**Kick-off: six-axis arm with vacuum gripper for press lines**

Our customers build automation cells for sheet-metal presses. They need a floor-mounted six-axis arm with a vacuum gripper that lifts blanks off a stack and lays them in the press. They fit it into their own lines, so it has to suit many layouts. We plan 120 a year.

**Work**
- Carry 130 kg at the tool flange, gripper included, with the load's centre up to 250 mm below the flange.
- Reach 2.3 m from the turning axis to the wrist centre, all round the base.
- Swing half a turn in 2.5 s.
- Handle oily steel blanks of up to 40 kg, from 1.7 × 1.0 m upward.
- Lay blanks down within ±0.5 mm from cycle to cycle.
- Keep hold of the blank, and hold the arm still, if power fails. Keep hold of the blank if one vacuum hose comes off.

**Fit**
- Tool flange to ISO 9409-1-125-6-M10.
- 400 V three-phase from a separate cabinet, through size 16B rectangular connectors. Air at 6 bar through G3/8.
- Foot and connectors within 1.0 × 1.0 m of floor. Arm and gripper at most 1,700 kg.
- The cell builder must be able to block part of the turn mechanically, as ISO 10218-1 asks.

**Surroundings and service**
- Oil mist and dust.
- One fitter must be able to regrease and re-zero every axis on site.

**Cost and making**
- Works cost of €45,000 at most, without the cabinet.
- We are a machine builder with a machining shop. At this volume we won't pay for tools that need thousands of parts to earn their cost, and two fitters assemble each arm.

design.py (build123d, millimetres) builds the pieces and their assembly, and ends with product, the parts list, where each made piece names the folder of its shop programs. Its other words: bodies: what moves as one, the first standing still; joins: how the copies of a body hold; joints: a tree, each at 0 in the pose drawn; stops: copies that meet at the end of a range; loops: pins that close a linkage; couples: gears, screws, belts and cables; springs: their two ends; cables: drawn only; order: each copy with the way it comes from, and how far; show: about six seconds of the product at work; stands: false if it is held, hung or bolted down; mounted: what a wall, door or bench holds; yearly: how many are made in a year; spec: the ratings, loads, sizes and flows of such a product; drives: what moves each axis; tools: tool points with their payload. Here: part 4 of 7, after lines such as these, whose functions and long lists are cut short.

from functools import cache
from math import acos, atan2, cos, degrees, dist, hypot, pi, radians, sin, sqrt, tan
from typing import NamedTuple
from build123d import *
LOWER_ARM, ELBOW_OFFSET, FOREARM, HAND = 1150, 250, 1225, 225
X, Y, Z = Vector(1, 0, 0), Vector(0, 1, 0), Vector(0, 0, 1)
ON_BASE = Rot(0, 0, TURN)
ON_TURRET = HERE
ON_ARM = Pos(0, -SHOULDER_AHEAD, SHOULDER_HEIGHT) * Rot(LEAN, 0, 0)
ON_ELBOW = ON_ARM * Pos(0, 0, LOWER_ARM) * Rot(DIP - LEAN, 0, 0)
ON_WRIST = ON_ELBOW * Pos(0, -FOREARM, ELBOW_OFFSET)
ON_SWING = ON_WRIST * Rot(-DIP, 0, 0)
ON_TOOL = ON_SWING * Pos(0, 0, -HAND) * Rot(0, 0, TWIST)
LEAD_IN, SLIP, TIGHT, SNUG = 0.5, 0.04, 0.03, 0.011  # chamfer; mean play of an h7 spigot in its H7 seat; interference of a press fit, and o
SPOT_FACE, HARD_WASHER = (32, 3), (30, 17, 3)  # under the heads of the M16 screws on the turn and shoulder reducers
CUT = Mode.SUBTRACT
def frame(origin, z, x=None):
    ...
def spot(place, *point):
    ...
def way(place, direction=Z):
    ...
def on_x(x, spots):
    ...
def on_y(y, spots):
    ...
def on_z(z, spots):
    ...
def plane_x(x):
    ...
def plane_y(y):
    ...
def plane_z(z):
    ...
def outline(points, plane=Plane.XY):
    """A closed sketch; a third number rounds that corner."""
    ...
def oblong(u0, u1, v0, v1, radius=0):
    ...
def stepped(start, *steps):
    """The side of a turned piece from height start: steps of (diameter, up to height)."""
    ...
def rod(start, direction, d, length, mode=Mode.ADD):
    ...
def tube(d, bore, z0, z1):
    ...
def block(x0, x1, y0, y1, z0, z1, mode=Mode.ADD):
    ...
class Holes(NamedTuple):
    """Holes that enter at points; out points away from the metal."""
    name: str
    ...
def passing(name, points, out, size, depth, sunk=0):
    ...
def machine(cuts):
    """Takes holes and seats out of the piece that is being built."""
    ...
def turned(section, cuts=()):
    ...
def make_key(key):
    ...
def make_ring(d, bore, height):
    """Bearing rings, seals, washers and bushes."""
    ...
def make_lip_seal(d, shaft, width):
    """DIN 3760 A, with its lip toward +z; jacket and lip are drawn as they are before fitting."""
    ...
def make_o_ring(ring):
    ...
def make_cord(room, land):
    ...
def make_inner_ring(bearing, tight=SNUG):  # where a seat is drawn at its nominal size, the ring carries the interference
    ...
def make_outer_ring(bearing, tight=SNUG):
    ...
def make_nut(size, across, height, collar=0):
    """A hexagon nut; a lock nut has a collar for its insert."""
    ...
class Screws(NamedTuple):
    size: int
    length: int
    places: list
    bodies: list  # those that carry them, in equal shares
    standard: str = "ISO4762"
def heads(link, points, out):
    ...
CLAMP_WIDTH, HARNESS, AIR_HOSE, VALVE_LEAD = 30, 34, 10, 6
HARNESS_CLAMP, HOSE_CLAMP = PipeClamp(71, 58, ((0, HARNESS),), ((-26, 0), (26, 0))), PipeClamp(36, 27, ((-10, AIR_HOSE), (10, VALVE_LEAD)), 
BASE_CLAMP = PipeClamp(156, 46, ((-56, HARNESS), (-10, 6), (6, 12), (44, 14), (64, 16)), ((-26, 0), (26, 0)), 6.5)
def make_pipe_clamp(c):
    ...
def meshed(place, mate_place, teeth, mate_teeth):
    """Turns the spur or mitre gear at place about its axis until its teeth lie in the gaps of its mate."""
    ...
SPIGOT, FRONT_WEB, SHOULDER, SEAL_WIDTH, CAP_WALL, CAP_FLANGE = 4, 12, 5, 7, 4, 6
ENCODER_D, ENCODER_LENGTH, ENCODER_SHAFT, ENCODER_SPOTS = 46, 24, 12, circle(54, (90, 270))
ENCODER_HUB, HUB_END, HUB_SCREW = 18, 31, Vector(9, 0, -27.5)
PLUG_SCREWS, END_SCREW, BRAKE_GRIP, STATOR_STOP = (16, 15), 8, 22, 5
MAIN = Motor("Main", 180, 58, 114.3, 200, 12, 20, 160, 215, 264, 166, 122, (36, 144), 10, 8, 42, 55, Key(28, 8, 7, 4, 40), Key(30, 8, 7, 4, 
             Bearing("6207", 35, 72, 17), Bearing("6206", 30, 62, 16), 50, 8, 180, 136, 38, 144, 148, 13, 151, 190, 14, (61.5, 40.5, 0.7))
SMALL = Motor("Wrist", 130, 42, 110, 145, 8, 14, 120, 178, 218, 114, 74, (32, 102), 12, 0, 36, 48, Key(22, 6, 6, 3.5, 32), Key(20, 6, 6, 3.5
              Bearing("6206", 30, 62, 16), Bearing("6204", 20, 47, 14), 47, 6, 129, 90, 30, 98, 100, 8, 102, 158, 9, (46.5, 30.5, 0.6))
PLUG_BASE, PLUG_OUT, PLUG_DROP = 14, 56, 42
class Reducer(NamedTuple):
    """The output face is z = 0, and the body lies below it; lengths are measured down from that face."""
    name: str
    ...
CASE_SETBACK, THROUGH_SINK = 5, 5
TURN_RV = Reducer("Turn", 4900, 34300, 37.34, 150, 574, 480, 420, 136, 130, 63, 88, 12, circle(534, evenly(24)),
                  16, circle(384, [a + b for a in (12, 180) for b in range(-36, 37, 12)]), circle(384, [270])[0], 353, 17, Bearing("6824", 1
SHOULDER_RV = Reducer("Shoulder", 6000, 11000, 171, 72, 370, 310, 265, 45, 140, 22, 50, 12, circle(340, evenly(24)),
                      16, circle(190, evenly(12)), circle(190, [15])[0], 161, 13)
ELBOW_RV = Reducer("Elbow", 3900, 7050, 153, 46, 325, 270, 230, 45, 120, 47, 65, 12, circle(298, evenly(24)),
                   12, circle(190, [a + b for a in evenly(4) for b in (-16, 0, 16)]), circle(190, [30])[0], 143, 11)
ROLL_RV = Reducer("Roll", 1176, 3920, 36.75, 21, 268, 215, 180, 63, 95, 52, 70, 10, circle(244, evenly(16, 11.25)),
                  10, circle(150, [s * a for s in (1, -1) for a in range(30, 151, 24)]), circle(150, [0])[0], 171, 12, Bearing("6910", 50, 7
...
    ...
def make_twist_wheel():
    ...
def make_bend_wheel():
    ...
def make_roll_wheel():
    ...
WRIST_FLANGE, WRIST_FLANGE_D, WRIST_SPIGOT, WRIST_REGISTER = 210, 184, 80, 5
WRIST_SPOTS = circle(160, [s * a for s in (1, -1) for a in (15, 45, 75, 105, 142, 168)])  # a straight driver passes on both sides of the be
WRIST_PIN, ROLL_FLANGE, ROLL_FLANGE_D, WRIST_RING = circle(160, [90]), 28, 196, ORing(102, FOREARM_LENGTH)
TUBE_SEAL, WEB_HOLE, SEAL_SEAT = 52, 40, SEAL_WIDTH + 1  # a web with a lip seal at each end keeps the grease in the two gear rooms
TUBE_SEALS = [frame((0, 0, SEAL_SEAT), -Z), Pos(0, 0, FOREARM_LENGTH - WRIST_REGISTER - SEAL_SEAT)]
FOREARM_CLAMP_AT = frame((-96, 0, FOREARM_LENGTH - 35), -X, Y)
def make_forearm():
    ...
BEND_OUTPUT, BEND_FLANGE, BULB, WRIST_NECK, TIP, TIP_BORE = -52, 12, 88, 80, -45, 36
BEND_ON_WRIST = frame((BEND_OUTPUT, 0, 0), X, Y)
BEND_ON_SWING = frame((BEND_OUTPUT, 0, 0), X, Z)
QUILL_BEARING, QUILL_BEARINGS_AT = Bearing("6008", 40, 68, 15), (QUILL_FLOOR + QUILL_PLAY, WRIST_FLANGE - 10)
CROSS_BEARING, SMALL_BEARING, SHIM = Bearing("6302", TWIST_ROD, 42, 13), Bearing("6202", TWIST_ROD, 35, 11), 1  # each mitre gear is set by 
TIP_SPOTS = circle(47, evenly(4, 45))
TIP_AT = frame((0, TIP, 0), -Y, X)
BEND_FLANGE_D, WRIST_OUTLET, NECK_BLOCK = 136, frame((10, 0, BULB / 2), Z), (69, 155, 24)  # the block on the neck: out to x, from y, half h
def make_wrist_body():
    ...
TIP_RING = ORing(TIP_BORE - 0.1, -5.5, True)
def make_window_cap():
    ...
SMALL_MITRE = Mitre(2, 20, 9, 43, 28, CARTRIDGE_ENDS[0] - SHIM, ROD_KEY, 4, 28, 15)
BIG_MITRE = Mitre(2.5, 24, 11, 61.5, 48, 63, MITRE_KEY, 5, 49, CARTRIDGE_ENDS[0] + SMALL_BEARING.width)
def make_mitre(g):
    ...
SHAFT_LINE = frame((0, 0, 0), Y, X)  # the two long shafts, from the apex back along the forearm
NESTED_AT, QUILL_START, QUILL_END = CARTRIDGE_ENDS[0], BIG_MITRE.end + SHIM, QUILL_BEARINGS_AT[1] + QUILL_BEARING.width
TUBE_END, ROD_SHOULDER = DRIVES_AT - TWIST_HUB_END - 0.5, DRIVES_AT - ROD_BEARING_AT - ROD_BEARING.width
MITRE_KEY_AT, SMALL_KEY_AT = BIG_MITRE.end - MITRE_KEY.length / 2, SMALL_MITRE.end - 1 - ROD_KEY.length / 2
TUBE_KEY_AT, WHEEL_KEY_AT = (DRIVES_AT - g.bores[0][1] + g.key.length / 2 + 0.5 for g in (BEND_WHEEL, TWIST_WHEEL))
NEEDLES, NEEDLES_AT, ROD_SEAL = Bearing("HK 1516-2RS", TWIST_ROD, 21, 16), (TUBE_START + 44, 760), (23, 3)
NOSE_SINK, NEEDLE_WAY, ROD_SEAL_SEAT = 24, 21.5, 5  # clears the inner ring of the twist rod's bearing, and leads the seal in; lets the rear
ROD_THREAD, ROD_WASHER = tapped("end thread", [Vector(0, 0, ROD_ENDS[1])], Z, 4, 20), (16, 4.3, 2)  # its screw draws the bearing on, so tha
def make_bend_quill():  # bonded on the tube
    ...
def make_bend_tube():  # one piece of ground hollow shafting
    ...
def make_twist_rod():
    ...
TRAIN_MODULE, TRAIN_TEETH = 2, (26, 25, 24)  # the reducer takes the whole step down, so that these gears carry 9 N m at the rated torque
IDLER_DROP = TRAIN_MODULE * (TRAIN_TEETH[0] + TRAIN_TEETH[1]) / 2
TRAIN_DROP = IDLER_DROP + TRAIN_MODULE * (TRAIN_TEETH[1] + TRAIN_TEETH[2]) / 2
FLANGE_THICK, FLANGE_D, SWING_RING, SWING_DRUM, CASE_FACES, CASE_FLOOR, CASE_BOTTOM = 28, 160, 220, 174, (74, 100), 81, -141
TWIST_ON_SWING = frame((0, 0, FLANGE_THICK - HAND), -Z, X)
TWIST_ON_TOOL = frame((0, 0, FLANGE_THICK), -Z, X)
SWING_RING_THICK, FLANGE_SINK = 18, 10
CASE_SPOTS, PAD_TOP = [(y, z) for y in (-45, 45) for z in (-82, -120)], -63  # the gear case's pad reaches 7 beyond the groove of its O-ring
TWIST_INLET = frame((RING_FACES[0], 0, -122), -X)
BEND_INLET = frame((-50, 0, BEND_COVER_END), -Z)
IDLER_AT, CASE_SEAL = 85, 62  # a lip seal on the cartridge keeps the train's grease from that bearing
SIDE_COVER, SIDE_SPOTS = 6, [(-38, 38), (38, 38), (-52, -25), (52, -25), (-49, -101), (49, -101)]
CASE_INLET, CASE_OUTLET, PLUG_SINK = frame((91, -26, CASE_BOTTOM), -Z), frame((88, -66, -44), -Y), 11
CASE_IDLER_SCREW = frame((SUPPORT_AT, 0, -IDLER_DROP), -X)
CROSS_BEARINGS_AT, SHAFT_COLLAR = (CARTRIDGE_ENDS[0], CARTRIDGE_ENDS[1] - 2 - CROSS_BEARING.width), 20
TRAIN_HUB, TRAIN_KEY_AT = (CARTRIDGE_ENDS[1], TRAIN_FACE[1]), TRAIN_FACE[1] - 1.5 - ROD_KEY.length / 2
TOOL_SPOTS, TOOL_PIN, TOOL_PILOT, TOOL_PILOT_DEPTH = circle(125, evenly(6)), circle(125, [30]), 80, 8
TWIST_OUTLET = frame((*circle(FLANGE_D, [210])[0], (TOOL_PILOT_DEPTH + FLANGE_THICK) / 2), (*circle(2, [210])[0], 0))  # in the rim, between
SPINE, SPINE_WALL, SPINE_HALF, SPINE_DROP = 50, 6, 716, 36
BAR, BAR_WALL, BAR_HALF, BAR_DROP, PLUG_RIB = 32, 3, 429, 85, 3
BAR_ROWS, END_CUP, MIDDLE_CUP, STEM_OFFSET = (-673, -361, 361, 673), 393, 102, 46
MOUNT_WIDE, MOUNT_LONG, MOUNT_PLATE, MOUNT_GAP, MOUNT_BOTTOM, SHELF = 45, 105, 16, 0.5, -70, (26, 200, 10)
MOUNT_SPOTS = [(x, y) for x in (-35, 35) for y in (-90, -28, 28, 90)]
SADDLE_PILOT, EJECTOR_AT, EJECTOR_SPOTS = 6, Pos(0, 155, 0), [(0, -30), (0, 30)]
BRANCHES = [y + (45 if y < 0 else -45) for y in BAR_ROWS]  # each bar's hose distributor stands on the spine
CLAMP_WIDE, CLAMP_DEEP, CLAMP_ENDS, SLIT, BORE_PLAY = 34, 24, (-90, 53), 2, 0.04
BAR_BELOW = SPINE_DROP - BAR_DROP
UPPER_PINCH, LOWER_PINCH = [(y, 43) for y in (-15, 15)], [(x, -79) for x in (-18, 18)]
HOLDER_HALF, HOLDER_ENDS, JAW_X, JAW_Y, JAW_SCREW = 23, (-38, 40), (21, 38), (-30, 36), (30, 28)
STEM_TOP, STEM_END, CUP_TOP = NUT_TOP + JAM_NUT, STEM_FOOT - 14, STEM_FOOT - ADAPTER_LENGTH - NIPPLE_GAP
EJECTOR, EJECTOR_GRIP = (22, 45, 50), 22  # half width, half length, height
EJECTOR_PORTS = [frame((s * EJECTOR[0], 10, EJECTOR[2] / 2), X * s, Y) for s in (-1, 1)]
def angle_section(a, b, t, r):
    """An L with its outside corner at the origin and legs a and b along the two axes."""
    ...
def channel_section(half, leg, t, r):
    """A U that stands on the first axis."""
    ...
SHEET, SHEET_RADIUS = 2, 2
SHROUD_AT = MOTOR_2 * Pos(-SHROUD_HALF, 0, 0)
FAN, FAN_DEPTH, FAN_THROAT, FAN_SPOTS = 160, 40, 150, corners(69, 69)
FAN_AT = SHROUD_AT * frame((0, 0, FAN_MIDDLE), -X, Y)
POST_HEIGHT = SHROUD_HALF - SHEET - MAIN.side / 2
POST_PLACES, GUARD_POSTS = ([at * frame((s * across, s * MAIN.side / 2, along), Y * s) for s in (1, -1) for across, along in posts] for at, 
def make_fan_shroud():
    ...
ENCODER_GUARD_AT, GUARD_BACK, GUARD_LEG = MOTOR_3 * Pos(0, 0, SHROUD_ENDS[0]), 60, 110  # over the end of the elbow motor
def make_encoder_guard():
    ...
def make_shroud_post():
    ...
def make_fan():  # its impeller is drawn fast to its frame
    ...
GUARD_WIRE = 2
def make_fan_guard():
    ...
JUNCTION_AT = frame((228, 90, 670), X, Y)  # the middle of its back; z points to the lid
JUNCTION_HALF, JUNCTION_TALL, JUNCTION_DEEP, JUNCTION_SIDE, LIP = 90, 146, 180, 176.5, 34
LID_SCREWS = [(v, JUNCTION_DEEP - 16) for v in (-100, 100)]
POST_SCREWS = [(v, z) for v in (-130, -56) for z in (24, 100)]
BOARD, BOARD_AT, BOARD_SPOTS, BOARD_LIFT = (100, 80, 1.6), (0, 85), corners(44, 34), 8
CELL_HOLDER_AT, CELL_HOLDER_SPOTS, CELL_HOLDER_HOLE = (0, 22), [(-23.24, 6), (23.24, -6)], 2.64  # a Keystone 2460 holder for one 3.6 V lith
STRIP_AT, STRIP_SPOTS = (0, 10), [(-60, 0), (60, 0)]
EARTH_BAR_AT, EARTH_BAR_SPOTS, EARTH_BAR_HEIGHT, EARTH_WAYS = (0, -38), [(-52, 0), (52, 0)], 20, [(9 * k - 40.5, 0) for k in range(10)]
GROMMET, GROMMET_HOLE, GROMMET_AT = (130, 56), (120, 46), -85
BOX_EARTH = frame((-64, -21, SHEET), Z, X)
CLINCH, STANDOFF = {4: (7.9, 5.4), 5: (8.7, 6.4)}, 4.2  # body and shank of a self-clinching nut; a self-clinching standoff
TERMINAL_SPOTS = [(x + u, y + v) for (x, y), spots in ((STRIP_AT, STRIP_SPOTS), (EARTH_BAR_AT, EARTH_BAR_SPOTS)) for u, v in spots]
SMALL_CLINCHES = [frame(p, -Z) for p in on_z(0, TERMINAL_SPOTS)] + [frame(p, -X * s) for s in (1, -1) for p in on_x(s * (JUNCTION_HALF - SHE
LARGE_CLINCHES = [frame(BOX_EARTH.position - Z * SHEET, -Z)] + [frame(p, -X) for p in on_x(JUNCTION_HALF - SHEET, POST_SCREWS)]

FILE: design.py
JUNCTION_CUTS = [Holes("standoff holes", on_z(SHEET, [(BOARD_AT[0] + u, BOARD_AT[1] + v) for u, v in BOARD_SPOTS]), Z, STANDOFF, SHEET, True),
                 *[Holes("clinch nut hole", [spot(at, 0, 0, -SHEET)], -way(at), CLINCH[size][1], SHEET, True) for size, places in ((4, SMALL_CLINCHES), (5, LARGE_CLINCHES)) for at in places]]
GROMMET_WINDOW = oblong(-GROMMET_HOLE[0] / 2, GROMMET_HOLE[0] / 2, GROMMET_AT - GROMMET_HOLE[1] / 2, GROMMET_AT + GROMMET_HOLE[1] / 2, 10)


def make_junction_box():
    with BuildPart() as part:
        extrude(outline(channel_section(JUNCTION_HALF, JUNCTION_SIDE, SHEET, SHEET_RADIUS), plane_y(JUNCTION_TALL)), 2 * JUNCTION_TALL)
        extrude(outline(GROMMET_WINDOW), SHEET, mode=CUT)
        machine(JUNCTION_CUTS)
    return part.part


# A second U is welded in all round: it closes top and bottom, and carries the lid's gasket.
FRAME_AT, FRAME_HALF, FRAME_LEG = JUNCTION_AT * frame((0, 0, JUNCTION_SIDE), -Z, X), JUNCTION_HALF - SHEET, JUNCTION_SIDE - SHEET
FRAME_WINDOW, GASKET, GASKET_THICK = oblong(-70, 70, -128, 128, 10), (oblong(-84, 84, -140, 140, 10), oblong(-72, 72, -130, 130, 10)), 5  # the lid squeezes it to 3.5


def make_junction_frame():
    with BuildPart() as part:
        extrude(outline(channel_section(JUNCTION_TALL, FRAME_LEG, SHEET, SHEET_RADIUS), plane_x(0)), FRAME_HALF, both=True)
        extrude(outline(oblong(-FRAME_HALF, FRAME_HALF, -FRAME_LEG, FRAME_LEG, SHEET_RADIUS), plane_y(0)), JUNCTION_TALL, both=True, mode=Mode.INTERSECT)
        extrude(outline(FRAME_WINDOW), SHEET, mode=CUT)
    return part.part


def make_junction_gasket():
    with BuildPart() as part:
        extrude(outline(GASKET[0]) - outline(GASKET[1]), -GASKET_THICK)
    return part.part


LID_AT = JUNCTION_AT * frame((0, 0, JUNCTION_DEEP + SHEET), -Z, X)
LID_WIDE, LID_TALL, RELIEF = JUNCTION_HALF + SHEET, JUNCTION_TALL + SHEET + 0.5, 5
LID_CLINCH = frame((-40, 60, SHEET), Z, -Y)  # for its earth lead
LID_CUTS = [*[passing("screw holes", on_x(s * LID_WIDE, [(v, JUNCTION_DEEP + SHEET - z) for v, z in LID_SCREWS]), X * s, 4, SHEET) for s in (1, -1)],
            Holes("clinch nut hole", [LID_CLINCH.position], Z, CLINCH[EARTH][1], SHEET, True)]


def make_junction_lid():
    with BuildPart() as part:
        extrude(outline(channel_section(LID_WIDE, LIP, SHEET, SHEET_RADIUS), plane_y(0)), LID_TALL - RELIEF, both=True)
        extrude(outline(channel_section(LID_TALL, LIP, SHEET, SHEET_RADIUS), plane_x(0)), LID_WIDE - RELIEF, both=True)
        machine(LID_CUTS)
    return part.part


def make_cable_entry():
    with BuildPart() as part:
        extrude(outline(oblong(-GROMMET[0] / 2, GROMMET[0] / 2, GROMMET_AT - GROMMET[1] / 2, GROMMET_AT + GROMMET[1] / 2, 14)), -5)
        extrude(outline(GROMMET_WINDOW), SHEET)
        extrude(outline(oblong(-GROMMET_HOLE[0] / 2 - 0.6, GROMMET_HOLE[0] / 2 + 0.6, GROMMET_AT - GROMMET_HOLE[1] / 2 - 0.6, GROMMET_AT + GROMMET_HOLE[1] / 2 + 0.6, 10.6), plane_z(SHEET)), 2)
        for u, v, d in ENTRIES:
            rod((u, GROMMET_AT + v, -5), Z, d + 0.4, 10, CUT)
    return part.part


ENTRIES = [(-46, 9, 16), (-25, 10, 14), (-15, -11, 12), (-5, 10, 14), (22, 10, 14), (8, -12, 6), (36, -12, 6), (48, 10, 6), (-35, -13, 4)]  # across, up, cable diameter


def make_terminal_strip():
    with BuildPart() as part:
        block(-68, 68, -18, 18, 0, 4)
        block(-52, 52, -22, 22, 4, 40)
        machine([passing("screw holes", on_z(4, STRIP_SPOTS), Z, 4, 4)])
    return part.part


def make_earth_bar():
    with BuildPart() as part:
        block(-58, 58, -6, 6, 0, 4)
        block(-46, 46, -8, 8, 0, EARTH_BAR_HEIGHT)
        machine([passing("screw holes", on_z(4, EARTH_BAR_SPOTS), Z, 4, 4), Holes("ways", on_z(EARTH_BAR_HEIGHT, EARTH_WAYS), Z, 4.5, 10)])
    return part.part


@cache
def make_board_post():
    with BuildPart() as part:
        tube(STANDOFF, 3, 0, SHEET + BOARD_LIFT)
    return part.part


@cache
def make_clinch_nut(size):
    body, shank = CLINCH[size]
    return turned(stepped(-0.9, (shank, 0), (body, 2)) + stepped(2, (size, -0.9)))


BOARD_PLUGS, PLUG_ROWS = (-8, 16), (-35, -27)  # first pins of the plugs of encoders 1 and 2; the row toward the motors, and that toward the controller


def make_battery_board():  # backs up the six encoders, and passes on the leads of two
    with BuildPart() as part:
        with BuildSketch():
            Rectangle(*BOARD[:2])
            with Locations(*BOARD_SPOTS):
                Circle(1.6, mode=CUT)
            with Locations(CELL_HOLDER_AT), Locations(*CELL_HOLDER_SPOTS):
                Circle(CELL_HOLDER_HOLE / 2, mode=CUT)
        extrude(amount=BOARD[2])
    return part.part


STOUT, STOUT_RADIUS, CLIP_THICK, CLIP_RADIUS = 8, 12, 5, 8
POST_FACE = JUNCTION_AT.position.Y + JUNCTION_HALF + STOUT
POST_AT = frame((0, POST_FACE, DECK_TOP), Z, -X)  # y runs forward along its foot
POST_FOOT, POST_TALL, POST_X = 65, 285, (-345, -215)
POST_SHOULDER = [(POST_X[0], 135), (POST_X[0] - 28, 150, 6), (POST_X[0] - 28, 185, 6), (POST_X[0], 200)]
POST_CUTS = [passing("foot holes", on_z(STOUT, [(-x, POST_FACE - y) for x, y in POST_SPOTS]), Z, 8, STOUT),
             Holes("box holes", [spot(POST_AT.inverse() * JUNCTION_AT, JUNCTION_HALF + STOUT, *p) for p in POST_SCREWS], -Y, 6, STOUT, True)]


def make_junction_post():
    with BuildPart() as part:
        extrude(outline(angle_section(POST_FOOT, POST_TALL, STOUT, STOUT_RADIUS), plane_x(POST_X[0])), POST_X[1] - POST_X[0])
        extrude(outline(POST_SHOULDER, plane_y(STOUT)), STOUT)
        machine(POST_CUTS)
    return part.part


RIB_OUTLINE = [(0, 0), (12, 0, 4), (60, 85, 10), (60, 101, 2), (0, 101)]
RIB_PLACES = [POST_AT * frame((x, STOUT, 74), X, Y) for x in (-339, -299)]


@cache
def make_post_rib():
    with BuildPart() as part:
        extrude(outline(RIB_OUTLINE), STOUT)
    return part.part


STAY_AT = frame((STAY_SPOTS[0][0] + 32, -5, DECK_TOP), Z, Y)  # y runs along its foot
STAY_HALF, STAY_FOOT, STAY_TALL = 26, 52, 220
STAY_CUTS = [passing("foot holes", on_z(STOUT, [(y + 5, 32) for _, y in STAY_SPOTS]), Z, 6, STOUT),
             Holes("tie holes", on_y(STOUT, [(u, STAY_TALL - 18) for u in (-14, 14)]), Y, 8, STOUT, True)]


def make_cable_stay():
    with BuildPart() as part:
        extrude(outline(angle_section(STAY_FOOT, STAY_TALL, STOUT, STOUT_RADIUS), plane_x(-STAY_HALF)), 2 * STAY_HALF)
        machine(STAY_CUTS)
    return part.part


CONDUIT, CONDUIT_WALL, CONDUIT_BEND = 42, 2.5, 126
BRACKET_THICK, CONDUIT_X, CONDUIT_ENDS = -CONDUIT_Y - CONDUIT / 2, -474, (-130, 570)
BRACKET_AT = frame((0, 0, 0), -Y, X)
BAND, BAND_THICK, BAND_SEAT, BANDS_AT = 19, 0.8, 14, (-346, 516)  # two straps on the deck conduit: half the width of bracket that each goes round; x of the lower, z of the upper
BAND_WINDOW = oblong(CONDUIT_X - BAND_SEAT - 8, CONDUIT_X - BAND_SEAT, BANDS_AT[1] - 4, BANDS_AT[1] + BAND + 3, 2)
BRACKET_OUTLINE = [(-528, CONDUIT_Z - BAND_SEAT, 4), (-322, CONDUIT_Z - BAND_SEAT, 4), (-322, CONDUIT_Z + BAND_SEAT, 4), (-508, CONDUIT_Z + BAND_SEAT, 6), (-508, 460, 6),
                   (CONDUIT_X + BAND_SEAT, 474, 6), (CONDUIT_X + BAND_SEAT, 545, 4), (-438, 558, 4), (-384, 558, 4), (-384, 541, 4), (-322, 541, 4), (-322, 620, 4),
                   (-384, 620, 4), (-384, 604, 4), (-438, 604, 4), (-438, 620, 4), (-493, 620, 4), (-493, 556, 10), (-528, 514, 10)]
BRACKET_CUTS = [passing("screw holes", on_z(BRACKET_THICK, BRACKET_SPOTS), Z, 8, BRACKET_THICK)]


def make_harness_bracket():
    with BuildPart() as part:
        extrude(outline(BRACKET_OUTLINE) - outline(BAND_WINDOW), BRACKET_THICK)
        machine(BRACKET_CUTS)
    return part.part


def conduit(points, radius):
    with BuildPart() as part:
        with BuildLine() as path:
            FilletPolyline(*points, radius=radius)
        with BuildSketch(Plane(points[0], z_dir=Vector(points[1]) - Vector(points[0]))):
            Circle(CONDUIT / 2)
            Circle(CONDUIT / 2 - CONDUIT_WALL, mode=CUT)
        sweep(path=path.line)
    return part.part


DECK_PATH = [(CONDUIT_ENDS[0], CONDUIT_Y, CONDUIT_Z), (CONDUIT_X, CONDUIT_Y, CONDUIT_Z), (CONDUIT_X, CONDUIT_Y, CONDUIT_ENDS[1])]
CLIP_HALF, CLIP_FOOT, CLIP_LEG, CLIP_BACK = 40, 68, 84, 49
ARM_CONDUIT_Y, ARM_CONDUIT_BEND = -40 - CLIP_BACK - CONDUIT / 2, 1000
ARM_PATH = [(-371, ARM_CONDUIT_Y, 300), (-322, ARM_CONDUIT_Y, 930), (-330, ARM_CONDUIT_Y, LOWER_ARM - 90)]
CLIP_CUTS = [passing("screw holes", on_z(CLIP_THICK, CLIP_SPOTS), Z, 8, CLIP_THICK)]


def mouths(path):
    """The two ends of a conduit, looking out."""
    return [frame(path[end], Vector(path[end]) - Vector(path[1])) for end in (0, 2)]


def make_deck_conduit():
    return conduit(DECK_PATH, CONDUIT_BEND)


BAND_PLACES = [frame((BANDS_AT[0], CONDUIT_Y, CONDUIT_Z), X, Y), frame((CONDUIT_X, CONDUIT_Y, BANDS_AT[1]), Z, Y)]


@cache
def make_conduit_band():
    """It goes round the conduit and the bracket behind it; its buckle is left off"""
    with BuildPart() as part:
        for grown, mode in ((BAND_THICK, Mode.ADD), (0, CUT)):
            with BuildSketch():
                Circle(CONDUIT / 2 + grown)
                Polygon((0, -CONDUIT / 2 - grown), (grown - CONDUIT_Y, -BAND_SEAT - grown), (grown - CONDUIT_Y, BAND_SEAT + grown), (0, CONDUIT / 2 + grown), align=None)
            extrude(amount=BAND, mode=mode)
    return part.part


def make_arm_conduit():
    return conduit(ARM_PATH, ARM_CONDUIT_BEND)


@cache
def make_conduit_clip():
    with BuildPart() as part:
        extrude(outline([(u - CLIP_BACK, v, *r) for u, v, *r in angle_section(CLIP_FOOT, CLIP_LEG, CLIP_THICK, CLIP_RADIUS)], plane_y(CLIP_HALF)), 2 * CLIP_HALF)
        machine(CLIP_CUTS)
    return part.part


# ---------------------------------------------------------------- where everything stands
class Drive(NamedTuple):
    """A reducer between two links: where its case and its carrier stand, and the bodies that carry them."""
    reducer: Reducer
    case_at: Location
    carrier_at: Location
    case_on: str
    carrier_on: str
    case_screws: tuple  # height of the heads, length
    output_screws: tuple


AXIS_1 = Drive(TURN_RV, ON_BASE * TURN_AT, ON_TURRET * TURN_AT, "base", "turret", (0, 45), (DECK_TOP - SPOT_FACE[1] + HARD_WASHER[2] - OUTPUT_HEIGHT, 170))
AXIS_2 = Drive(SHOULDER_RV, ON_TURRET * SHOULDER_AT, ON_ARM * SHOULDER_ON_ARM, "turret", "lower arm", (0, 50), (SHOULDER_FACE - HUB_FLOOR + HARD_WASHER[2], 70))
AXIS_3 = Drive(ELBOW_RV, ON_ARM * ELBOW_ON_ARM, ON_ELBOW * ELBOW_AT, "lower arm", "elbow housing", (0, 40), (ELBOW_MOTOR_FACE - ELBOW_FACE - ELBOW_SINK, 40))
AXIS_4 = Drive(ROLL_RV, ON_ELBOW * ROLL_AT, ON_ELBOW * ROLL_AT, "elbow housing", "forearm", (0, 35), (ROLL_RV.level(0.84) + THROUGH_SINK, 90))
AXIS_5 = Drive(BEND_RV, ON_SWING * BEND_ON_SWING, ON_WRIST * BEND_ON_WRIST, "swing housing", "forearm", (SWING_RING_THICK, 45), (BEND_FLANGE, 25))
AXIS_6 = Drive(TWIST_RV, ON_SWING * TWIST_ON_SWING, ON_TOOL * TWIST_ON_TOOL, "swing housing", "gripper", (0, 25), (FLANGE_THICK - FLANGE_SINK, 30))
AXES = [AXIS_1, AXIS_2, AXIS_3, AXIS_4, AXIS_5, AXIS_6]

MAIN_MOTORS = [ON_TURRET * MOTOR_1, ON_TURRET * MOTOR_2, ON_ELBOW * MOTOR_3]
WRIST_MOTORS = [ON_ELBOW * at for at in (MOTOR_4, MOTOR_5, MOTOR_6)]
WHEELS_AT = ON_ELBOW * DRIVE_AXIS
MAIN_ROTORS = [meshed(MAIN_MOTORS[0], CENTRE_GEAR_AT, *TURN_TEETH), *MAIN_MOTORS[1:]]
DRIVE_PIN_AT = WHEELS_AT * Pos(*IDLER_SPOT[0], COVER_THICK - CASE_FLOOR)  # the same pin, bearing and idler as in the wrist
DRIVE_IDLER_AT = meshed(DRIVE_PIN_AT, WHEELS_AT, *EVEN_TEETH[1:])
WRIST_ROTORS = [meshed(at, mate, *teeth) for at, mate, teeth in zip(WRIST_MOTORS, (WHEELS_AT, WHEELS_AT, DRIVE_IDLER_AT), (SLOW_TEETH, SLOW_TEETH, EVEN_TEETH[:2]))]
WRIST_PINIONS, PINION_WASHER = (ROLL_PINION, BEND_PINION, TWIST_PINION), 6
MOTOR_SETS = [(MAIN, MAIN_MOTORS, ("turret", "turret", "elbow housing")), (SMALL, WRIST_MOTORS, ("elbow housing",) * 3)]

BEND_SHAFT_AT = TWIST_ROD_AT = ON_WRIST * SHAFT_LINE
BEND_INPUT_AT = meshed(ON_WRIST * frame((0, 0, 0), -X, Y), BEND_SHAFT_AT, BIG_MITRE.teeth, BIG_MITRE.teeth)
CARTRIDGES = [ON_WRIST * frame((0, 0, 0), X, Y), ON_SWING * frame((0, 0, -TRAIN_DROP), X, Y)]
IDLER_PIN_AT = ON_SWING * frame((0, 0, -IDLER_DROP), X, Y)
UPPER_SHAFT_AT = meshed(CARTRIDGES[0], TWIST_ROD_AT, SMALL_MITRE.teeth, SMALL_MITRE.teeth)
IDLER_GEAR_AT = meshed(IDLER_PIN_AT, UPPER_SHAFT_AT, TRAIN_TEETH[1], TRAIN_TEETH[0])
LOWER_SHAFT_AT = meshed(CARTRIDGES[1], IDLER_GEAR_AT, TRAIN_TEETH[2], TRAIN_TEETH[1])
TWIST_INPUT_AT = meshed(ON_SWING * frame((0, 0, -TRAIN_DROP), -Z, X), LOWER_SHAFT_AT, SMALL_MITRE.teeth, SMALL_MITRE.teeth)
CROSS_SHAFTS = [UPPER_SHAFT_AT, LOWER_SHAFT_AT]
BIG_MITRES, SMALL_MITRES = [BEND_SHAFT_AT, BEND_INPUT_AT], [TWIST_ROD_AT, *CROSS_SHAFTS, TWIST_INPUT_AT]
CROSS_BEARINGS = [at * Pos(0, 0, z) for at in CARTRIDGES for z in CROSS_BEARINGS_AT]
IDLER_PINS = [IDLER_PIN_AT, DRIVE_PIN_AT]
SMALL_BEARINGS = [TWIST_ROD_AT * Pos(0, 0, NESTED_AT), *[at * Pos(0, 0, IDLER_AT) for at in IDLER_PINS]]
ROD_KEYS = [at * Pos(0, 0, SMALL_KEY_AT) for at in SMALL_MITRES] + [at * Pos(0, 0, TRAIN_KEY_AT) for at in CROSS_SHAFTS]
TRUNNION_BEARINGS = [CAN_AT * frame(X * RING_FLAT * s, -X * s) for s in (-1, 1)]
EYE_AT = CAN_AT * Pos(0, 0, EYE_Z)
EYE_BEARING_AT = EYE_AT * frame((-EYE_BEARING.width / 2, 0, 0), X)
SIDE_COVER_AT = ON_SWING * frame((CASE_FACES[1], 0, 0), X, Y)
HUB_CAPS, CLIPS = [ON_ARM * at for at in CAP_PLACES], [ON_ARM * at for at in CLIP_PLACES]
# Every gear room has an inlet and an outlet; the nipple or plug on the outlet is taken out while the room is filled.
NIPPLES = [("turret", frame(SHOULDER_NIPPLE, X)), ("turret", frame(DECK_NIPPLE, Z)), *[("lower arm", at * Pos(0, 0, HUB_CAP)) for at in HUB_CAPS], ("elbow housing", ON_ELBOW * frame(ELBOW_NIPPLE, Z)),
           ("swing housing", ON_SWING * CASE_INLET), ("swing housing", AXIS_5.case_at * BEND_INLET), ("lower arm", ON_ARM * ELBOW_INLET), ("swing housing", ON_SWING * TWIST_INLET),
           *[("turret", at * Pos(0, 0, PIN_HEAD)) for at in TRUNNION_PLACES], ("balancer rod", EYE_AT * EYE_NIPPLE)]
OUTLETS = [("base", ON_BASE * TURN_OUTLET), ("elbow housing", ON_ELBOW * ROOM_OUTLET), ("forearm", ON_WRIST * WRIST_OUTLET), ("gripper", ON_TOOL * TWIST_OUTLET)]
EARTHS = [("base", ON_BASE * BASE_EARTH), ("turret", ON_TURRET * TURRET_EARTH), ("turret", JUNCTION_AT * BOX_EARTH), ("lower arm", ON_ARM * ARM_EARTH), ("elbow housing", ON_ELBOW * ELBOW_EARTH),
          ("turret", LID_AT * LID_CLINCH * Pos(0, 0, 2))]
HARNESS_CLAMPS = [ON_ELBOW * HARNESS_CLAMP_AT, ON_TURRET * DECK_CLAMP_AT]
HOSE_CLAMPS, ZERO_PLATE_AT = [ON_ELBOW * BLOCK_CLAMP_AT, AXIS_4.carrier_at * FOREARM_CLAMP_AT], AXIS_4.case_at * Pos(0, 0, -ROLL_RV.face)
CONDUIT_MOUTHS = mouths(DECK_PATH) + [ON_ARM * at for at in mouths(ARM_PATH)]
GUARDS = [FAN_AT * Pos(0, 0, FAN_DEPTH), FAN_AT * frame((0, 0, -SHEET), -Z, X)]
CLEVIS_AT = ON_ARM * frame((BALANCER_X - CLEVIS_GRIP / 2 + 0.1, *CLEVIS), -X)
LARGE_DOWELS = [*[(a.carrier_at, a.reducer.pin) for a in AXES[:3]], *[(ON_ELBOW * frame((BLOCK_FACES[1], 0, 0), X, Y), p) for p in BLOCK_PINS]]
BOARD_PLACE = JUNCTION_AT * Pos(*BOARD_AT, SHEET + BOARD_LIFT)
SMALL_DOWELS = [(AXIS_5.carrier_at, BEND_RV.pin), (AXIS_6.carrier_at, TWIST_RV.pin), (ON_WRIST * frame((0, WRIST_FLANGE, 0), -Y, X), WRIST_PIN[0]),
                *[(ON_ELBOW * frame((0, BOX_FACES[1], 0), -Y, X), p) for p in COVER_PINS]]

SPINE_AT = ON_TOOL * Pos(0, 0, -SPINE_DROP)
CLAMPS = [SPINE_AT * Pos(0, y, 0) * Rot(0, 0, 180 * (y > 0)) for y in BAR_ROWS]
BARS = [ON_TOOL * Pos(0, y, -BAR_DROP) for y in BAR_ROWS]
HOLDERS = [bar * Pos(x, 0, 0) * Rot(0, 0, 180 * (x < 0)) for bar in BARS for x in (-END_CUP, MIDDLE_CUP, END_CUP)]
STEMS = [at * Pos(0, STEM_OFFSET, 0) for at in HOLDERS]
BRANCH_PLACES = [SPINE_AT * Pos(0, y, SPINE / 2) * Rot(0, 0, 180 * (y > 0)) for y in BRANCHES]
FEED_PLACES = [ON_TOOL * EJECTOR_AT * at for at in EJECTOR_PORTS]
STEM_FITTINGS = [at * Pos(0, 0, STEM_TOP) for at in STEMS]
SPINE_PLUGS = [SPINE_AT * frame((0, s * SPINE_HALF, 0), Y * s) for s in (-1, 1)]
BAR_PLUGS = [bar * frame((s * BAR_HALF, 0, 0), X * s, Y) for bar in BARS for s in (-1, 1)]


def each(places, points, out):
    return [at for link in places for at in heads(link, points, out)]

def motor_screws(m, places, bodies):
    """The screws of the three motors of one size."""
    return {f"{m.name} motor screw": Screws(m.screw, m.flange + 2 * m.screw - 4 * (m is MAIN), each(places, on_z(-m.flange, m.mounts), -Z), bodies),
            f"{m.name} tie bolt": Screws(m.tie, m.shield_end - m.flange + 2 * m.tie - 1, each(places, on_z(-m.shield_end, m.ties), -Z), bodies),
            f"{m.name} brake screw": Screws(4, 30, each(places, on_z(m.brake_at - BRAKE_GRIP, m.brake_spots), -Z), bodies),
            f"{m.name} encoder screw": Screws(3, 8, each(places, on_z(m.encoder_at - 3, ENCODER_SPOTS), -Z), bodies),
            f"{m.name} encoder cap screw": Screws(4, 12, each(places, on_z(-m.shield_end - CAP_FLANGE, m.cap_spots), -Z), bodies),
            f"{m.name} plug screw": Screws(4, 16, each(places, on_x(m.side / 2 + PLUG_BASE - 6, m.plug_spots), X), bodies)}


def reducer_screws(a):
    r = a.reducer
    return {f"{r.name} case screw": Screws(r.case_size, a.case_screws[1], heads(a.case_at, on_z(a.case_screws[0] - r.face, [p for p in r.case_spots if p not in ZERO_PLATE_SPOTS]), Z), [a.case_on]),
            f"{r.name} output screw": Screws(r.size, a.output_screws[1], heads(a.carrier_at, on_z(a.output_screws[0], r.spots), -Z if r.bolted_through else Z), [a.carrier_on])}


def end_screw(at, height, length, body):
    return Screws(END_SCREW, length, [at * Pos(0, 0, height)], [body])


# Screws on reducers and motors are of class 12.9. All that are set in the arm have threadlocker, and plugs and pipe threads have sealant.
SCREWS = {
    **{name: s for motors in MOTOR_SETS for name, s in motor_screws(*motors).items()},
    **{name: s for a in AXES for name, s in reducer_screws(a).items()},
    "Turn pinion screw": end_screw(MAIN_ROTORS[0], TURN_PINION.ends[1] + PINION_WASHER, 35, "turn rotor"),
    "Shoulder gear screw": end_screw(MAIN_ROTORS[1], SHOULDER + INPUT_LENGTH["Shoulder"], 80, "shoulder rotor"),
    "Elbow gear screw": end_screw(MAIN_ROTORS[2], SHOULDER + INPUT_LENGTH["Elbow"], 110, "elbow rotor"),
    "Roll pinion screw": end_screw(WRIST_ROTORS[0], ROLL_PINION.ends[1] + PINION_WASHER, 70, "roll rotor"),
    "Bend pinion screw": end_screw(WRIST_ROTORS[1], BEND_PINION.ends[1] + PINION_WASHER, 45, "bend rotor"),
    "Twist pinion screw": end_screw(WRIST_ROTORS[2], TWIST_PINION.ends[1] + PINION_WASHER, 25, "twist rotor"),
    "Rod end screw": Screws(4, 20, [TWIST_ROD_AT * Pos(0, 0, ROD_SHOULDER + ROD_BEARING.width + ROD_WASHER[2])], ["twist rod"]),
    "Encoder hub screw": Screws(3, 3, [at * Pos(0, 0, m.encoder_at) * frame(HUB_SCREW, X) for m, rotors in ((MAIN, MAIN_ROTORS), (SMALL, WRIST_ROTORS)) for at in rotors],
                                [f"{a.reducer.name.lower()} rotor" for a in AXES], "ISO4026"),
    "Bend mitre screw": Screws(BIG_MITRE.screw, BIG_MITRE.screw, each(BIG_MITRES, [BIG_MITRE.screw_at], -X), ["bend shaft", "bend input"], "ISO4026"),
    "Twist mitre screw": Screws(SMALL_MITRE.screw, SMALL_MITRE.screw, each(SMALL_MITRES, [SMALL_MITRE.screw_at], -X), ["twist rod", "upper cross shaft", "lower cross shaft", "twist input"], "ISO4026"),
    "Grease plug": Screws(GREASE, 10, [at * Pos(0, 0, -1.5) for _, at in OUTLETS], [body for body, _ in OUTLETS], "ISO4026"),
    "Gear case plug": Screws(GREASE, 12, [ON_SWING * CASE_OUTLET * Pos(0, 0, -PLUG_SINK)], ["swing housing"]),
    "Hub plug": Screws(8, 12, heads(ON_ARM, on_x(HUB_SKIN, HUB_TOOLING), -X), ["lower arm"], "ISO4026"),
    "Earth screw": Screws(EARTH, 8, [at * Pos(0, 0, LUG_THICK) for _, at in EARTHS], [body for body, _ in EARTHS]),
    "Connector plate screw": Screws(6, 14, heads(PLATE_AT, on_z(PLATE_THICK, PLATE_SPOTS), Z), ["base"]),
    "Socket screw": Screws(4, 10, heads(PLATE_AT, on_z(PLATE_THICK + 4, socket_spots()), Z), ["base"]),
    "Centre gear screw": Screws(8, 30, heads(CENTRE_GEAR_AT, on_z(15, SUN_SPOTS), Z), ["turn input"]),
    "Dog screw": Screws(12, 55, heads(ON_TURRET, on_z(RIM_LEVELS[0], DOG_SPOTS), -Z), ["turret"]),
    "Trunnion screw": Screws(8, 20, each(TRUNNION_PLACES, on_z(PIN_HEAD, TRUNNION_SPOTS), Z), ["turret"]),
    "Deck box screw": Screws(6, 40, [at for place, box in DECK_BOXES for at in heads(place, on_z(BOX_GRIP, box_spots(box)), Z)], ["turret"]),
    "Shroud screw": Screws(5, 10, [at * Pos(0, 0, POST_HEIGHT + SHEET) for at in POST_PLACES], ["turret"]),
    "Guard screw": Screws(5, 10, [at * Pos(0, 0, POST_HEIGHT + SHEET) for at in GUARD_POSTS], ["elbow housing"]),
    "Fan screw": Screws(4, 55, heads(FAN_AT, on_z(FAN_DEPTH + GUARD_WIRE, FAN_SPOTS), Z), ["turret"]),
    "Post foot screw": Screws(8, 20, heads(ON_TURRET, on_z(DECK_TOP + STOUT, POST_SPOTS), Z), ["turret"]),
    "Junction box screw": Screws(5, 14, heads(JUNCTION_AT, on_x(JUNCTION_HALF + STOUT, POST_SCREWS), X), ["turret"]),
    "Junction lid screw": Screws(4, 8, [at for s in (1, -1) for at in heads(JUNCTION_AT, on_x(s * LID_WIDE, LID_SCREWS), X * s)], ["turret"]),
    "Strip screw": Screws(4, 10, heads(JUNCTION_AT, on_z(SHEET + 4, TERMINAL_SPOTS), Z), ["turret"]),
    "Board screw": Screws(3, 8, heads(BOARD_PLACE, on_z(BOARD[2], BOARD_SPOTS), Z), ["turret"]),
    "Stay screw": Screws(6, 18, heads(ON_TURRET, on_z(DECK_TOP + STOUT, STAY_SPOTS), Z), ["turret"]),
    "Bracket screw": Screws(8, 20, heads(BRACKET_AT, on_z(BRACKET_THICK, BRACKET_SPOTS), Z), ["turret"]),
    "Balancer lid screw": Screws(6, 14, [CAN_AT * frame(p, out) for p, out in LID_SPOTS], ["balancer"]),
    "Piston screw": Screws(20, 45, heads(ROD_AT, [(0, 0, -12)], -Z), ["balancer rod"]),
    "Stop pad screw": Screws(8, 100, heads(ON_ARM * PAD_PLACES[1], on_z(PAD_PLATE, PAD_SPOTS), Z), ["lower arm"]),
    "Hub cap screw": Screws(6, 18, each(HUB_CAPS, on_z(HUB_CAP, CAP_SPOTS), Z), ["lower arm"]),
    "Clip screw": Screws(8, 14, each(CLIPS, on_z(CLIP_THICK, CLIP_SPOTS), Z), ["lower arm"]),
    "Gear cover screw": Screws(10, 30, heads(ON_ELBOW, on_y(COVER_FACE - 11, COVER_SPOTS), Y), ["elbow housing"]),
    "Zero plate screw": Screws(ROLL_RV.case_size, 40, heads(ZERO_PLATE_AT, on_z(ZERO_PLATE_THICK, ZERO_PLATE_SPOTS), Z), ["elbow housing"]),
    "Tie mount screw": Screws(4, 10, heads(ON_ELBOW * TIE_MOUNT_AT, on_z(TIE_FOOT, TIE_SPOTS), Z), ["elbow housing"]),
    "Stop block screw": Screws(12, 60, heads(ON_ELBOW, on_x(BLOCK_FACES[0] + BLOCK_SINK, BLOCK_SPOTS), -X), ["elbow housing"]),
    "Harness clamp screw": Screws(6, 70, [p for at in HARNESS_CLAMPS for p in HARNESS_CLAMP.screws(at)], ["elbow housing", "turret"]),
    "Base clamp screw": Screws(6, 50, BASE_CLAMP.screws(ON_BASE * BASE_CLAMP_AT), ["base"]),
    "Bottom cover screw": Screws(5, 10, heads(ON_BASE, on_z(BOTTOM_SEAT - BOTTOM_THICK, BOTTOM_SPOTS), -Z), ["base"], "ISO7380"),
    "Hose clamp screw": Screws(6, 35, [p for at in HOSE_CLAMPS for p in HOSE_CLAMP.screws(at)], ["elbow housing", "forearm"]),
    "Terminal box screw": Screws(6, 40, heads(ON_ELBOW * ELBOW_BOX_AT, on_z(BOX_GRIP, box_spots(ELBOW_BOX)), Z), ["elbow housing"]),
    "Roll wheel screw": Screws(6, 20, heads(WHEELS_AT, on_z(ROLL_FACE[0] + 7, ROLL_SUN_SPOTS), -Z), ["roll input"]),
    "Wrist flange screw": Screws(8, 35, heads(ON_WRIST, on_y(WRIST_FLANGE - 16, WRIST_SPOTS), -Y), ["forearm"]),
    "Window screw": Screws(4, 8, heads(ON_WRIST * TIP_AT, on_z(2, TIP_SPOTS), Z), ["forearm"]),
    "Gear case screw": Screws(8, 30, heads(ON_SWING, on_x(CASE_FACES[1] - 10, CASE_SPOTS), X), ["swing housing"]),
    "Side cover screw": Screws(5, 16, heads(SIDE_COVER_AT, on_z(SIDE_COVER - 0.1, SIDE_SPOTS), Z), ["swing housing"], "ISO10642"),
    "Idler screw": Screws(IDLER_SCREW, 16, [at * Pos(0, 0, -0.1) for at in (ON_SWING * CASE_IDLER_SCREW, ON_ELBOW * COVER_IDLER_SCREW)], ["swing housing", "elbow housing"], "ISO10642"),
    "Saddle screw": Screws(10, 30, heads(ON_TOOL, on_z(-14, TOOL_SPOTS), -Z), ["gripper"]),
    "Mount cap screw": Screws(8, 45, heads(ON_TOOL, on_z(MOUNT_BOTTOM + 5, MOUNT_SPOTS), -Z), ["gripper"]),
    "Ejector screw": Screws(5, 30, heads(ON_TOOL * EJECTOR_AT, on_z(EJECTOR_GRIP, EJECTOR_SPOTS), Z), ["gripper"]),
    "Spine pinch screw": Screws(6, 55, each(CLAMPS, on_x(7 - CLAMP_WIDE, UPPER_PINCH), -X), ["gripper"]),
    "Bar pinch screw": Screws(8, 35, each(CLAMPS, on_y(8.5 - CLAMP_DEEP, LOWER_PINCH), -Y), ["gripper"]),
    "Holder pinch screw": Screws(6, 55, each(HOLDERS, on_y(JAW_Y[1], [JAW_SCREW]), Y), ["gripper"]),
    "Set screw": Screws(5, 8, each(CLAMPS, [(0, -BAR / 2 - 8, BAR_BELOW)], -Y) + each(HOLDERS, [(JAW_SCREW[0], 0, -BAR / 2 - 8)], -Z), ["gripper"], "ISO4026"),
}

if __name__ == "__main__":
    assembly = Compound(children=[
        ON_BASE * make_base(),  # Base-1
        ON_BASE * BASE_CLAMP_AT * make_pipe_clamp(BASE_CLAMP),  # Base clamp-1
        ON_BASE * Pos(0, 0, BOTTOM_SEAT - BOTTOM_THICK) * make_bottom_cover(),  # Bottom cover-1
        PLATE_AT * make_connector_plate(),  # Connector plate-1
        *[PLATE_AT * Pos(x, SOCKET_HEIGHT, PLATE_THICK) * make_base_socket() for x in SOCKETS],  # Base socket
        PLATE_AT * Pos(*AIR_INLET, PLATE_THICK) * make_air_inlet(),  # Air inlet-1
        PLATE_AT * Pos(*AIR_INLET, -6) * make_air_inlet_nut(),  # Air inlet nut-1
        *[at * make_earth_lug() for _, at in EARTHS],  # Earth lug
        Pos(0, 0, FLOOR[1] - SLEEVE_SEAL[1]) * make_lip_seal(SLEEVE_SEAL[0], SLEEVE, SLEEVE_SEAL[1]),  # Sleeve seal-1
        ON_TURRET * make_turret(),  # Turret-1
        *[at * Pos(0, 0, -HARD_WASHER[2]) * make_ring(*HARD_WASHER) for at in SCREWS["Turn output screw"].places],  # Turn washer
        ON_TURRET * make_cable_sleeve(),  # Cable sleeve-1
        ON_TURRET * make_o_ring(SLEEVE_RING),  # Sleeve O-ring-1
        *[at * make_edge_bush(SLEEVE_BORE, SLEEVE - 1, SLEEVE_BORE - 6) for at in SLEEVE_ENDS],  # Sleeve bush
        CENTRE_GEAR_AT * make_centre_gear(),  # Centre gear-1
        MAIN_ROTORS[0] * make_turn_pinion(),  # Turn pinion-1
        MAIN_ROTORS[0] * Pos(0, 0, TURN_PINION.ends[1]) * make_ring(36, 8.4, PINION_WASHER),  # Main end washer-1
        Pos(0, 0, RIM_LEVELS[1]) * make_stop_dog(),  # Stop dog-1
        *[at * make_grease_nipple() for _, at in NIPPLES],  # Grease nipple
        frame(SHOULDER_RELIEF, X) * make_relief_valve(),  # Relief valve-1
        FAN_BOX_AT * make_deck_box(FAN_BOX),  # Fan terminal box-1
        USER_BOX_AT * make_deck_box(USER_BOX),  # User terminal box-1
        FILTER_AT * make_deck_box(FILTER, gland=FILTER_GLAND),  # Surge filter-1
        SHROUD_AT * make_fan_shroud(),  # Fan shroud-1
        *[at * make_shroud_post() for at in POST_PLACES + GUARD_POSTS],  # Shroud post
        FAN_AT * make_fan(),  # Fan-1
        *[at * make_fan_guard() for at in GUARDS],  # Fan guard
        *[GUARDS[1] * Pos(u, v, GUARD_WIRE) * make_nut(4, 7, 3.2, 1.8) for u, v in FAN_SPOTS],  # Fan nut
        POST_AT * make_junction_post(),  # Junction post-1
        *[at * make_post_rib() for at in RIB_PLACES],  # Post rib
        JUNCTION_AT * make_junction_box(),  # Junction box-1
        *[JUNCTION_AT * at * make_clinch_nut(4) for at in SMALL_CLINCHES],  # Small clinch nut
        *[JUNCTION_AT * at * make_clinch_nut(5) for at in LARGE_CLINCHES],  # Large clinch nut
        LID_AT * LID_CLINCH * make_clinch_nut(EARTH),  # Lid clinch nut-1
        FRAME_AT * make_junction_frame(),  # Junction frame-1
        FRAME_AT * make_junction_gasket(),  # Junction gasket-1
        LID_AT * make_junction_lid(),  # Junction lid-1
        JUNCTION_AT * make_cable_entry(),  # Cable entry-1
        JUNCTION_AT * Pos(*STRIP_AT, SHEET) * make_terminal_strip(),  # Terminal strip-1
        JUNCTION_AT * Pos(*EARTH_BAR_AT, SHEET) * make_earth_bar(),  # Earth bar-1
        *[BOARD_PLACE * Pos(u, v, -BOARD_LIFT - SHEET) * make_board_post() for u, v in BOARD_SPOTS],  # Board post
        BOARD_PLACE * make_battery_board(),  # Battery board-1
        STAY_AT * make_cable_stay(),  # Cable stay-1
        BRACKET_AT * make_harness_bracket(),  # Harness bracket-1
        ON_TURRET * make_deck_conduit(),  # Deck conduit-1
        *[at * make_conduit_band() for at in BAND_PLACES],  # Conduit band
        *[at * make_edge_bush(CONDUIT - 2 * CONDUIT_WALL, CONDUIT - 0.5, HARNESS + 0.4) for at in CONDUIT_MOUTHS],  # Conduit bush
        CAN_AT * make_balancer_can(),  # Balancer can-1
        CAN_AT * make_balancer_head(),  # Balancer head-1
        CAN_AT * make_balancer_lid(),  # Balancer lid-1
        CAN_AT * make_trunnion_ring(),  # Trunnion ring-1
        *[at * make_inner_ring(TRUNNION_BEARING) for at in TRUNNION_BEARINGS],  # Trunnion bearing inner ring
        *[at * make_outer_ring(TRUNNION_BEARING) for at in TRUNNION_BEARINGS],  # Trunnion bearing outer ring
        *[at * make_trunnion_pin() for at in TRUNNION_PLACES],  # Trunnion pin
        CAN_AT * Pos(0, 0, SPRING_SEAT) * make_ring(ROD_BUSH[0] + TIGHT, *ROD_BUSH[1:]),  # Rod bush-1
        ROD_AT * make_balancer_rod(),  # Balancer rod-1
        ROD_AT * make_balancer_piston(),  # Balancer piston-1
        ROD_AT * Pos(0, 0, STRIP_GROOVE[0] + 0.1) * make_ring(*GUIDE_STRIP),  # Guide strip-1
        ROD_AT * Pos(0, 0, PISTON) * make_balancer_spring(),  # Balancer spring-1
        EYE_AT * make_rod_eye(),  # Rod eye-1
        EYE_BEARING_AT * make_inner_ring(EYE_BEARING, 0),  # Eye bearing inner ring-1
        EYE_BEARING_AT * make_outer_ring(EYE_BEARING),  # Eye bearing outer ring-1
        CLEVIS_AT * make_clevis_screw(),  # Clevis screw-1
        CLEVIS_AT * frame((0, 0, -CLEVIS_GRIP), -Z) * make_nut(20, 30, 18, 6),  # Clevis nut-1
        ON_ARM * make_lower_arm(),  # Lower arm-1
        *[at * Pos(0, 0, -HARD_WASHER[2]) * make_ring(*HARD_WASHER) for at in SCREWS["Shoulder output screw"].places],  # Shoulder washer
        *[at * make_hub_cap() for at in HUB_CAPS],  # Hub cap
        *[at * make_o_ring(HUB_RING) for at in HUB_CAPS],  # Hub O-ring
        ON_ARM * PAD_PLACES[0] * make_stop_pad(),  # Stop pad-1
        ON_ARM * PAD_PLACES[1] * make_rear_stop_pad(),  # Rear stop pad-1
        *[at * make_conduit_clip() for at in CLIPS],  # Conduit clip
        ON_ARM * make_arm_conduit(),  # Arm conduit-1
        ON_ELBOW * make_elbow_housing(),  # Elbow housing-1
        ZERO_PLATE_AT * make_zero_plate(),  # Zero plate-1
        ON_ELBOW * TIE_MOUNT_AT * make_tie_mount(),  # Tie mount-1
        ON_ELBOW * make_elbow_stop_block(),  # Elbow stop block-1
        *[ON_ELBOW * at * make_elbow_buffer() for at in BUFFER_PLACES],  # Elbow buffer
        *[at * make_pipe_clamp(HARNESS_CLAMP) for at in HARNESS_CLAMPS],  # Harness clamp
        *[at * make_pipe_clamp(HOSE_CLAMP) for at in HOSE_CLAMPS],  # Hose clamp
        ON_ELBOW * ENCODER_GUARD_AT * make_encoder_guard(),  # Encoder guard-1
        ON_ELBOW * make_gear_cover(),  # Gear cover-1
        ON_ELBOW * make_cord(drive_room, COVER_LAND),  # Gear cover O-ring-1
        ON_ELBOW * ELBOW_BOX_AT * make_deck_box(ELBOW_BOX, feet=0),  # Elbow terminal box-1
        WRIST_ROTORS[0] * make_roll_pinion(),  # Roll pinion-1
        WRIST_ROTORS[1] * make_bend_pinion(),  # Bend pinion-1
        WRIST_ROTORS[2] * make_twist_pinion(),  # Twist pinion-1
        *[at * Pos(0, 0, g.ends[1]) * make_ring(28, 8.4, PINION_WASHER) for at, g in zip(WRIST_ROTORS, WRIST_PINIONS)],  # Wrist end washer

        WHEELS_AT * make_roll_wheel(),  # Roll wheel-1
        WHEELS_AT * make_bend_wheel(),  # Bend wheel-1
        WHEELS_AT * make_twist_wheel(),  # Twist wheel-1
        *[at * Pos(0, 0, SMALL_MITRE.end) * make_ring(21, TWIST_ROD + 0.1, SHIM) for at in SMALL_MITRES],  # Rod shim
        TWIST_ROD_AT * Pos(0, 0, ROD_SHOULDER - 2) * make_ring(17, ROD_NECK + 0.1, 2),  # Wheel spacer-1
        TWIST_ROD_AT * Pos(0, 0, ROD_SHOULDER + ROD_BEARING.width) * make_ring(*ROD_WASHER),  # Rod end washer-1
        WHEELS_AT * Pos(0, 0, TWIST_HUB_END + 0.1) * make_ring(50, TUBE_NECK + 0.2, 1.8),  # Thrust washer-1
        *[at * make_ring(41, TUBE_D + 0.1, SHIM) for at in (*[at * Pos(0, 0, BIG_MITRE.end) for at in BIG_MITRES], WHEELS_AT * Pos(0, 0, ROLL_FACE[0]))],  # Tube shim
        WHEELS_AT * Pos(0, 0, ROLL_FACE[0] + 1) * make_inner_ring(TUBE_BEARING),  # Tube bearing inner ring-1
        WHEELS_AT * Pos(0, 0, ROLL_FACE[0] + 1) * make_outer_ring(TUBE_BEARING, 0),  # Tube bearing outer ring-1
        WHEELS_AT * Pos(0, 0, ROD_BEARING_AT) * make_inner_ring(ROD_BEARING),  # Rod bearing inner ring-1
        WHEELS_AT * Pos(0, 0, ROD_BEARING_AT) * make_outer_ring(ROD_BEARING, 0),  # Rod bearing outer ring-1
        AXIS_4.carrier_at * make_forearm(),  # Forearm-1
        AXIS_4.carrier_at * make_o_ring(WRIST_RING),  # Forearm O-ring-1
        *[AXIS_4.carrier_at * at * make_lip_seal(TUBE_SEAL, TUBE_D, SEAL_WIDTH) for at in TUBE_SEALS],  # Tube seal
        ON_WRIST * make_wrist_body(),  # Wrist body-1
        ON_WRIST * TIP_AT * make_window_cap(),  # Window cap-1
        ON_WRIST * TIP_AT * make_o_ring(TIP_RING),  # Window O-ring-1
        BEND_SHAFT_AT * make_bend_quill(),  # Bend quill-1
        BEND_SHAFT_AT * make_bend_tube(),  # Bend tube-1
        BEND_SHAFT_AT * Pos(0, 0, TUBE_KEY_AT) * make_key(TUBE_KEY),  # Tube key-1
        *[BEND_SHAFT_AT * Pos(0, 0, z) * make_ring(NEEDLES.d + TIGHT, TWIST_ROD + SLIP, NEEDLES.width) for z in NEEDLES_AT],  # Needle bearing
        BEND_SHAFT_AT * Pos(0, 0, TUBE_END - ROD_SEAL_SEAT) * make_ring(ROD_SEAL[0] + 0.3, TWIST_ROD - 0.3, ROD_SEAL[1]),  # Rod seal-1
        *[BEND_SHAFT_AT * Pos(0, 0, z) * make_inner_ring(QUILL_BEARING) for z in QUILL_BEARINGS_AT],  # Quill bearing inner ring
        *[BEND_SHAFT_AT * Pos(0, 0, z) * make_outer_ring(QUILL_BEARING) for z in QUILL_BEARINGS_AT],  # Quill bearing outer ring
        *[at * make_mitre(BIG_MITRE) for at in BIG_MITRES],  # Bend mitre gear
        *[at * Pos(0, 0, MITRE_KEY_AT) * make_key(MITRE_KEY) for at in BIG_MITRES],  # Mitre key
        TWIST_ROD_AT * make_twist_rod(),  # Twist rod-1
        *[at * make_mitre(SMALL_MITRE) for at in SMALL_MITRES],  # Twist mitre gear
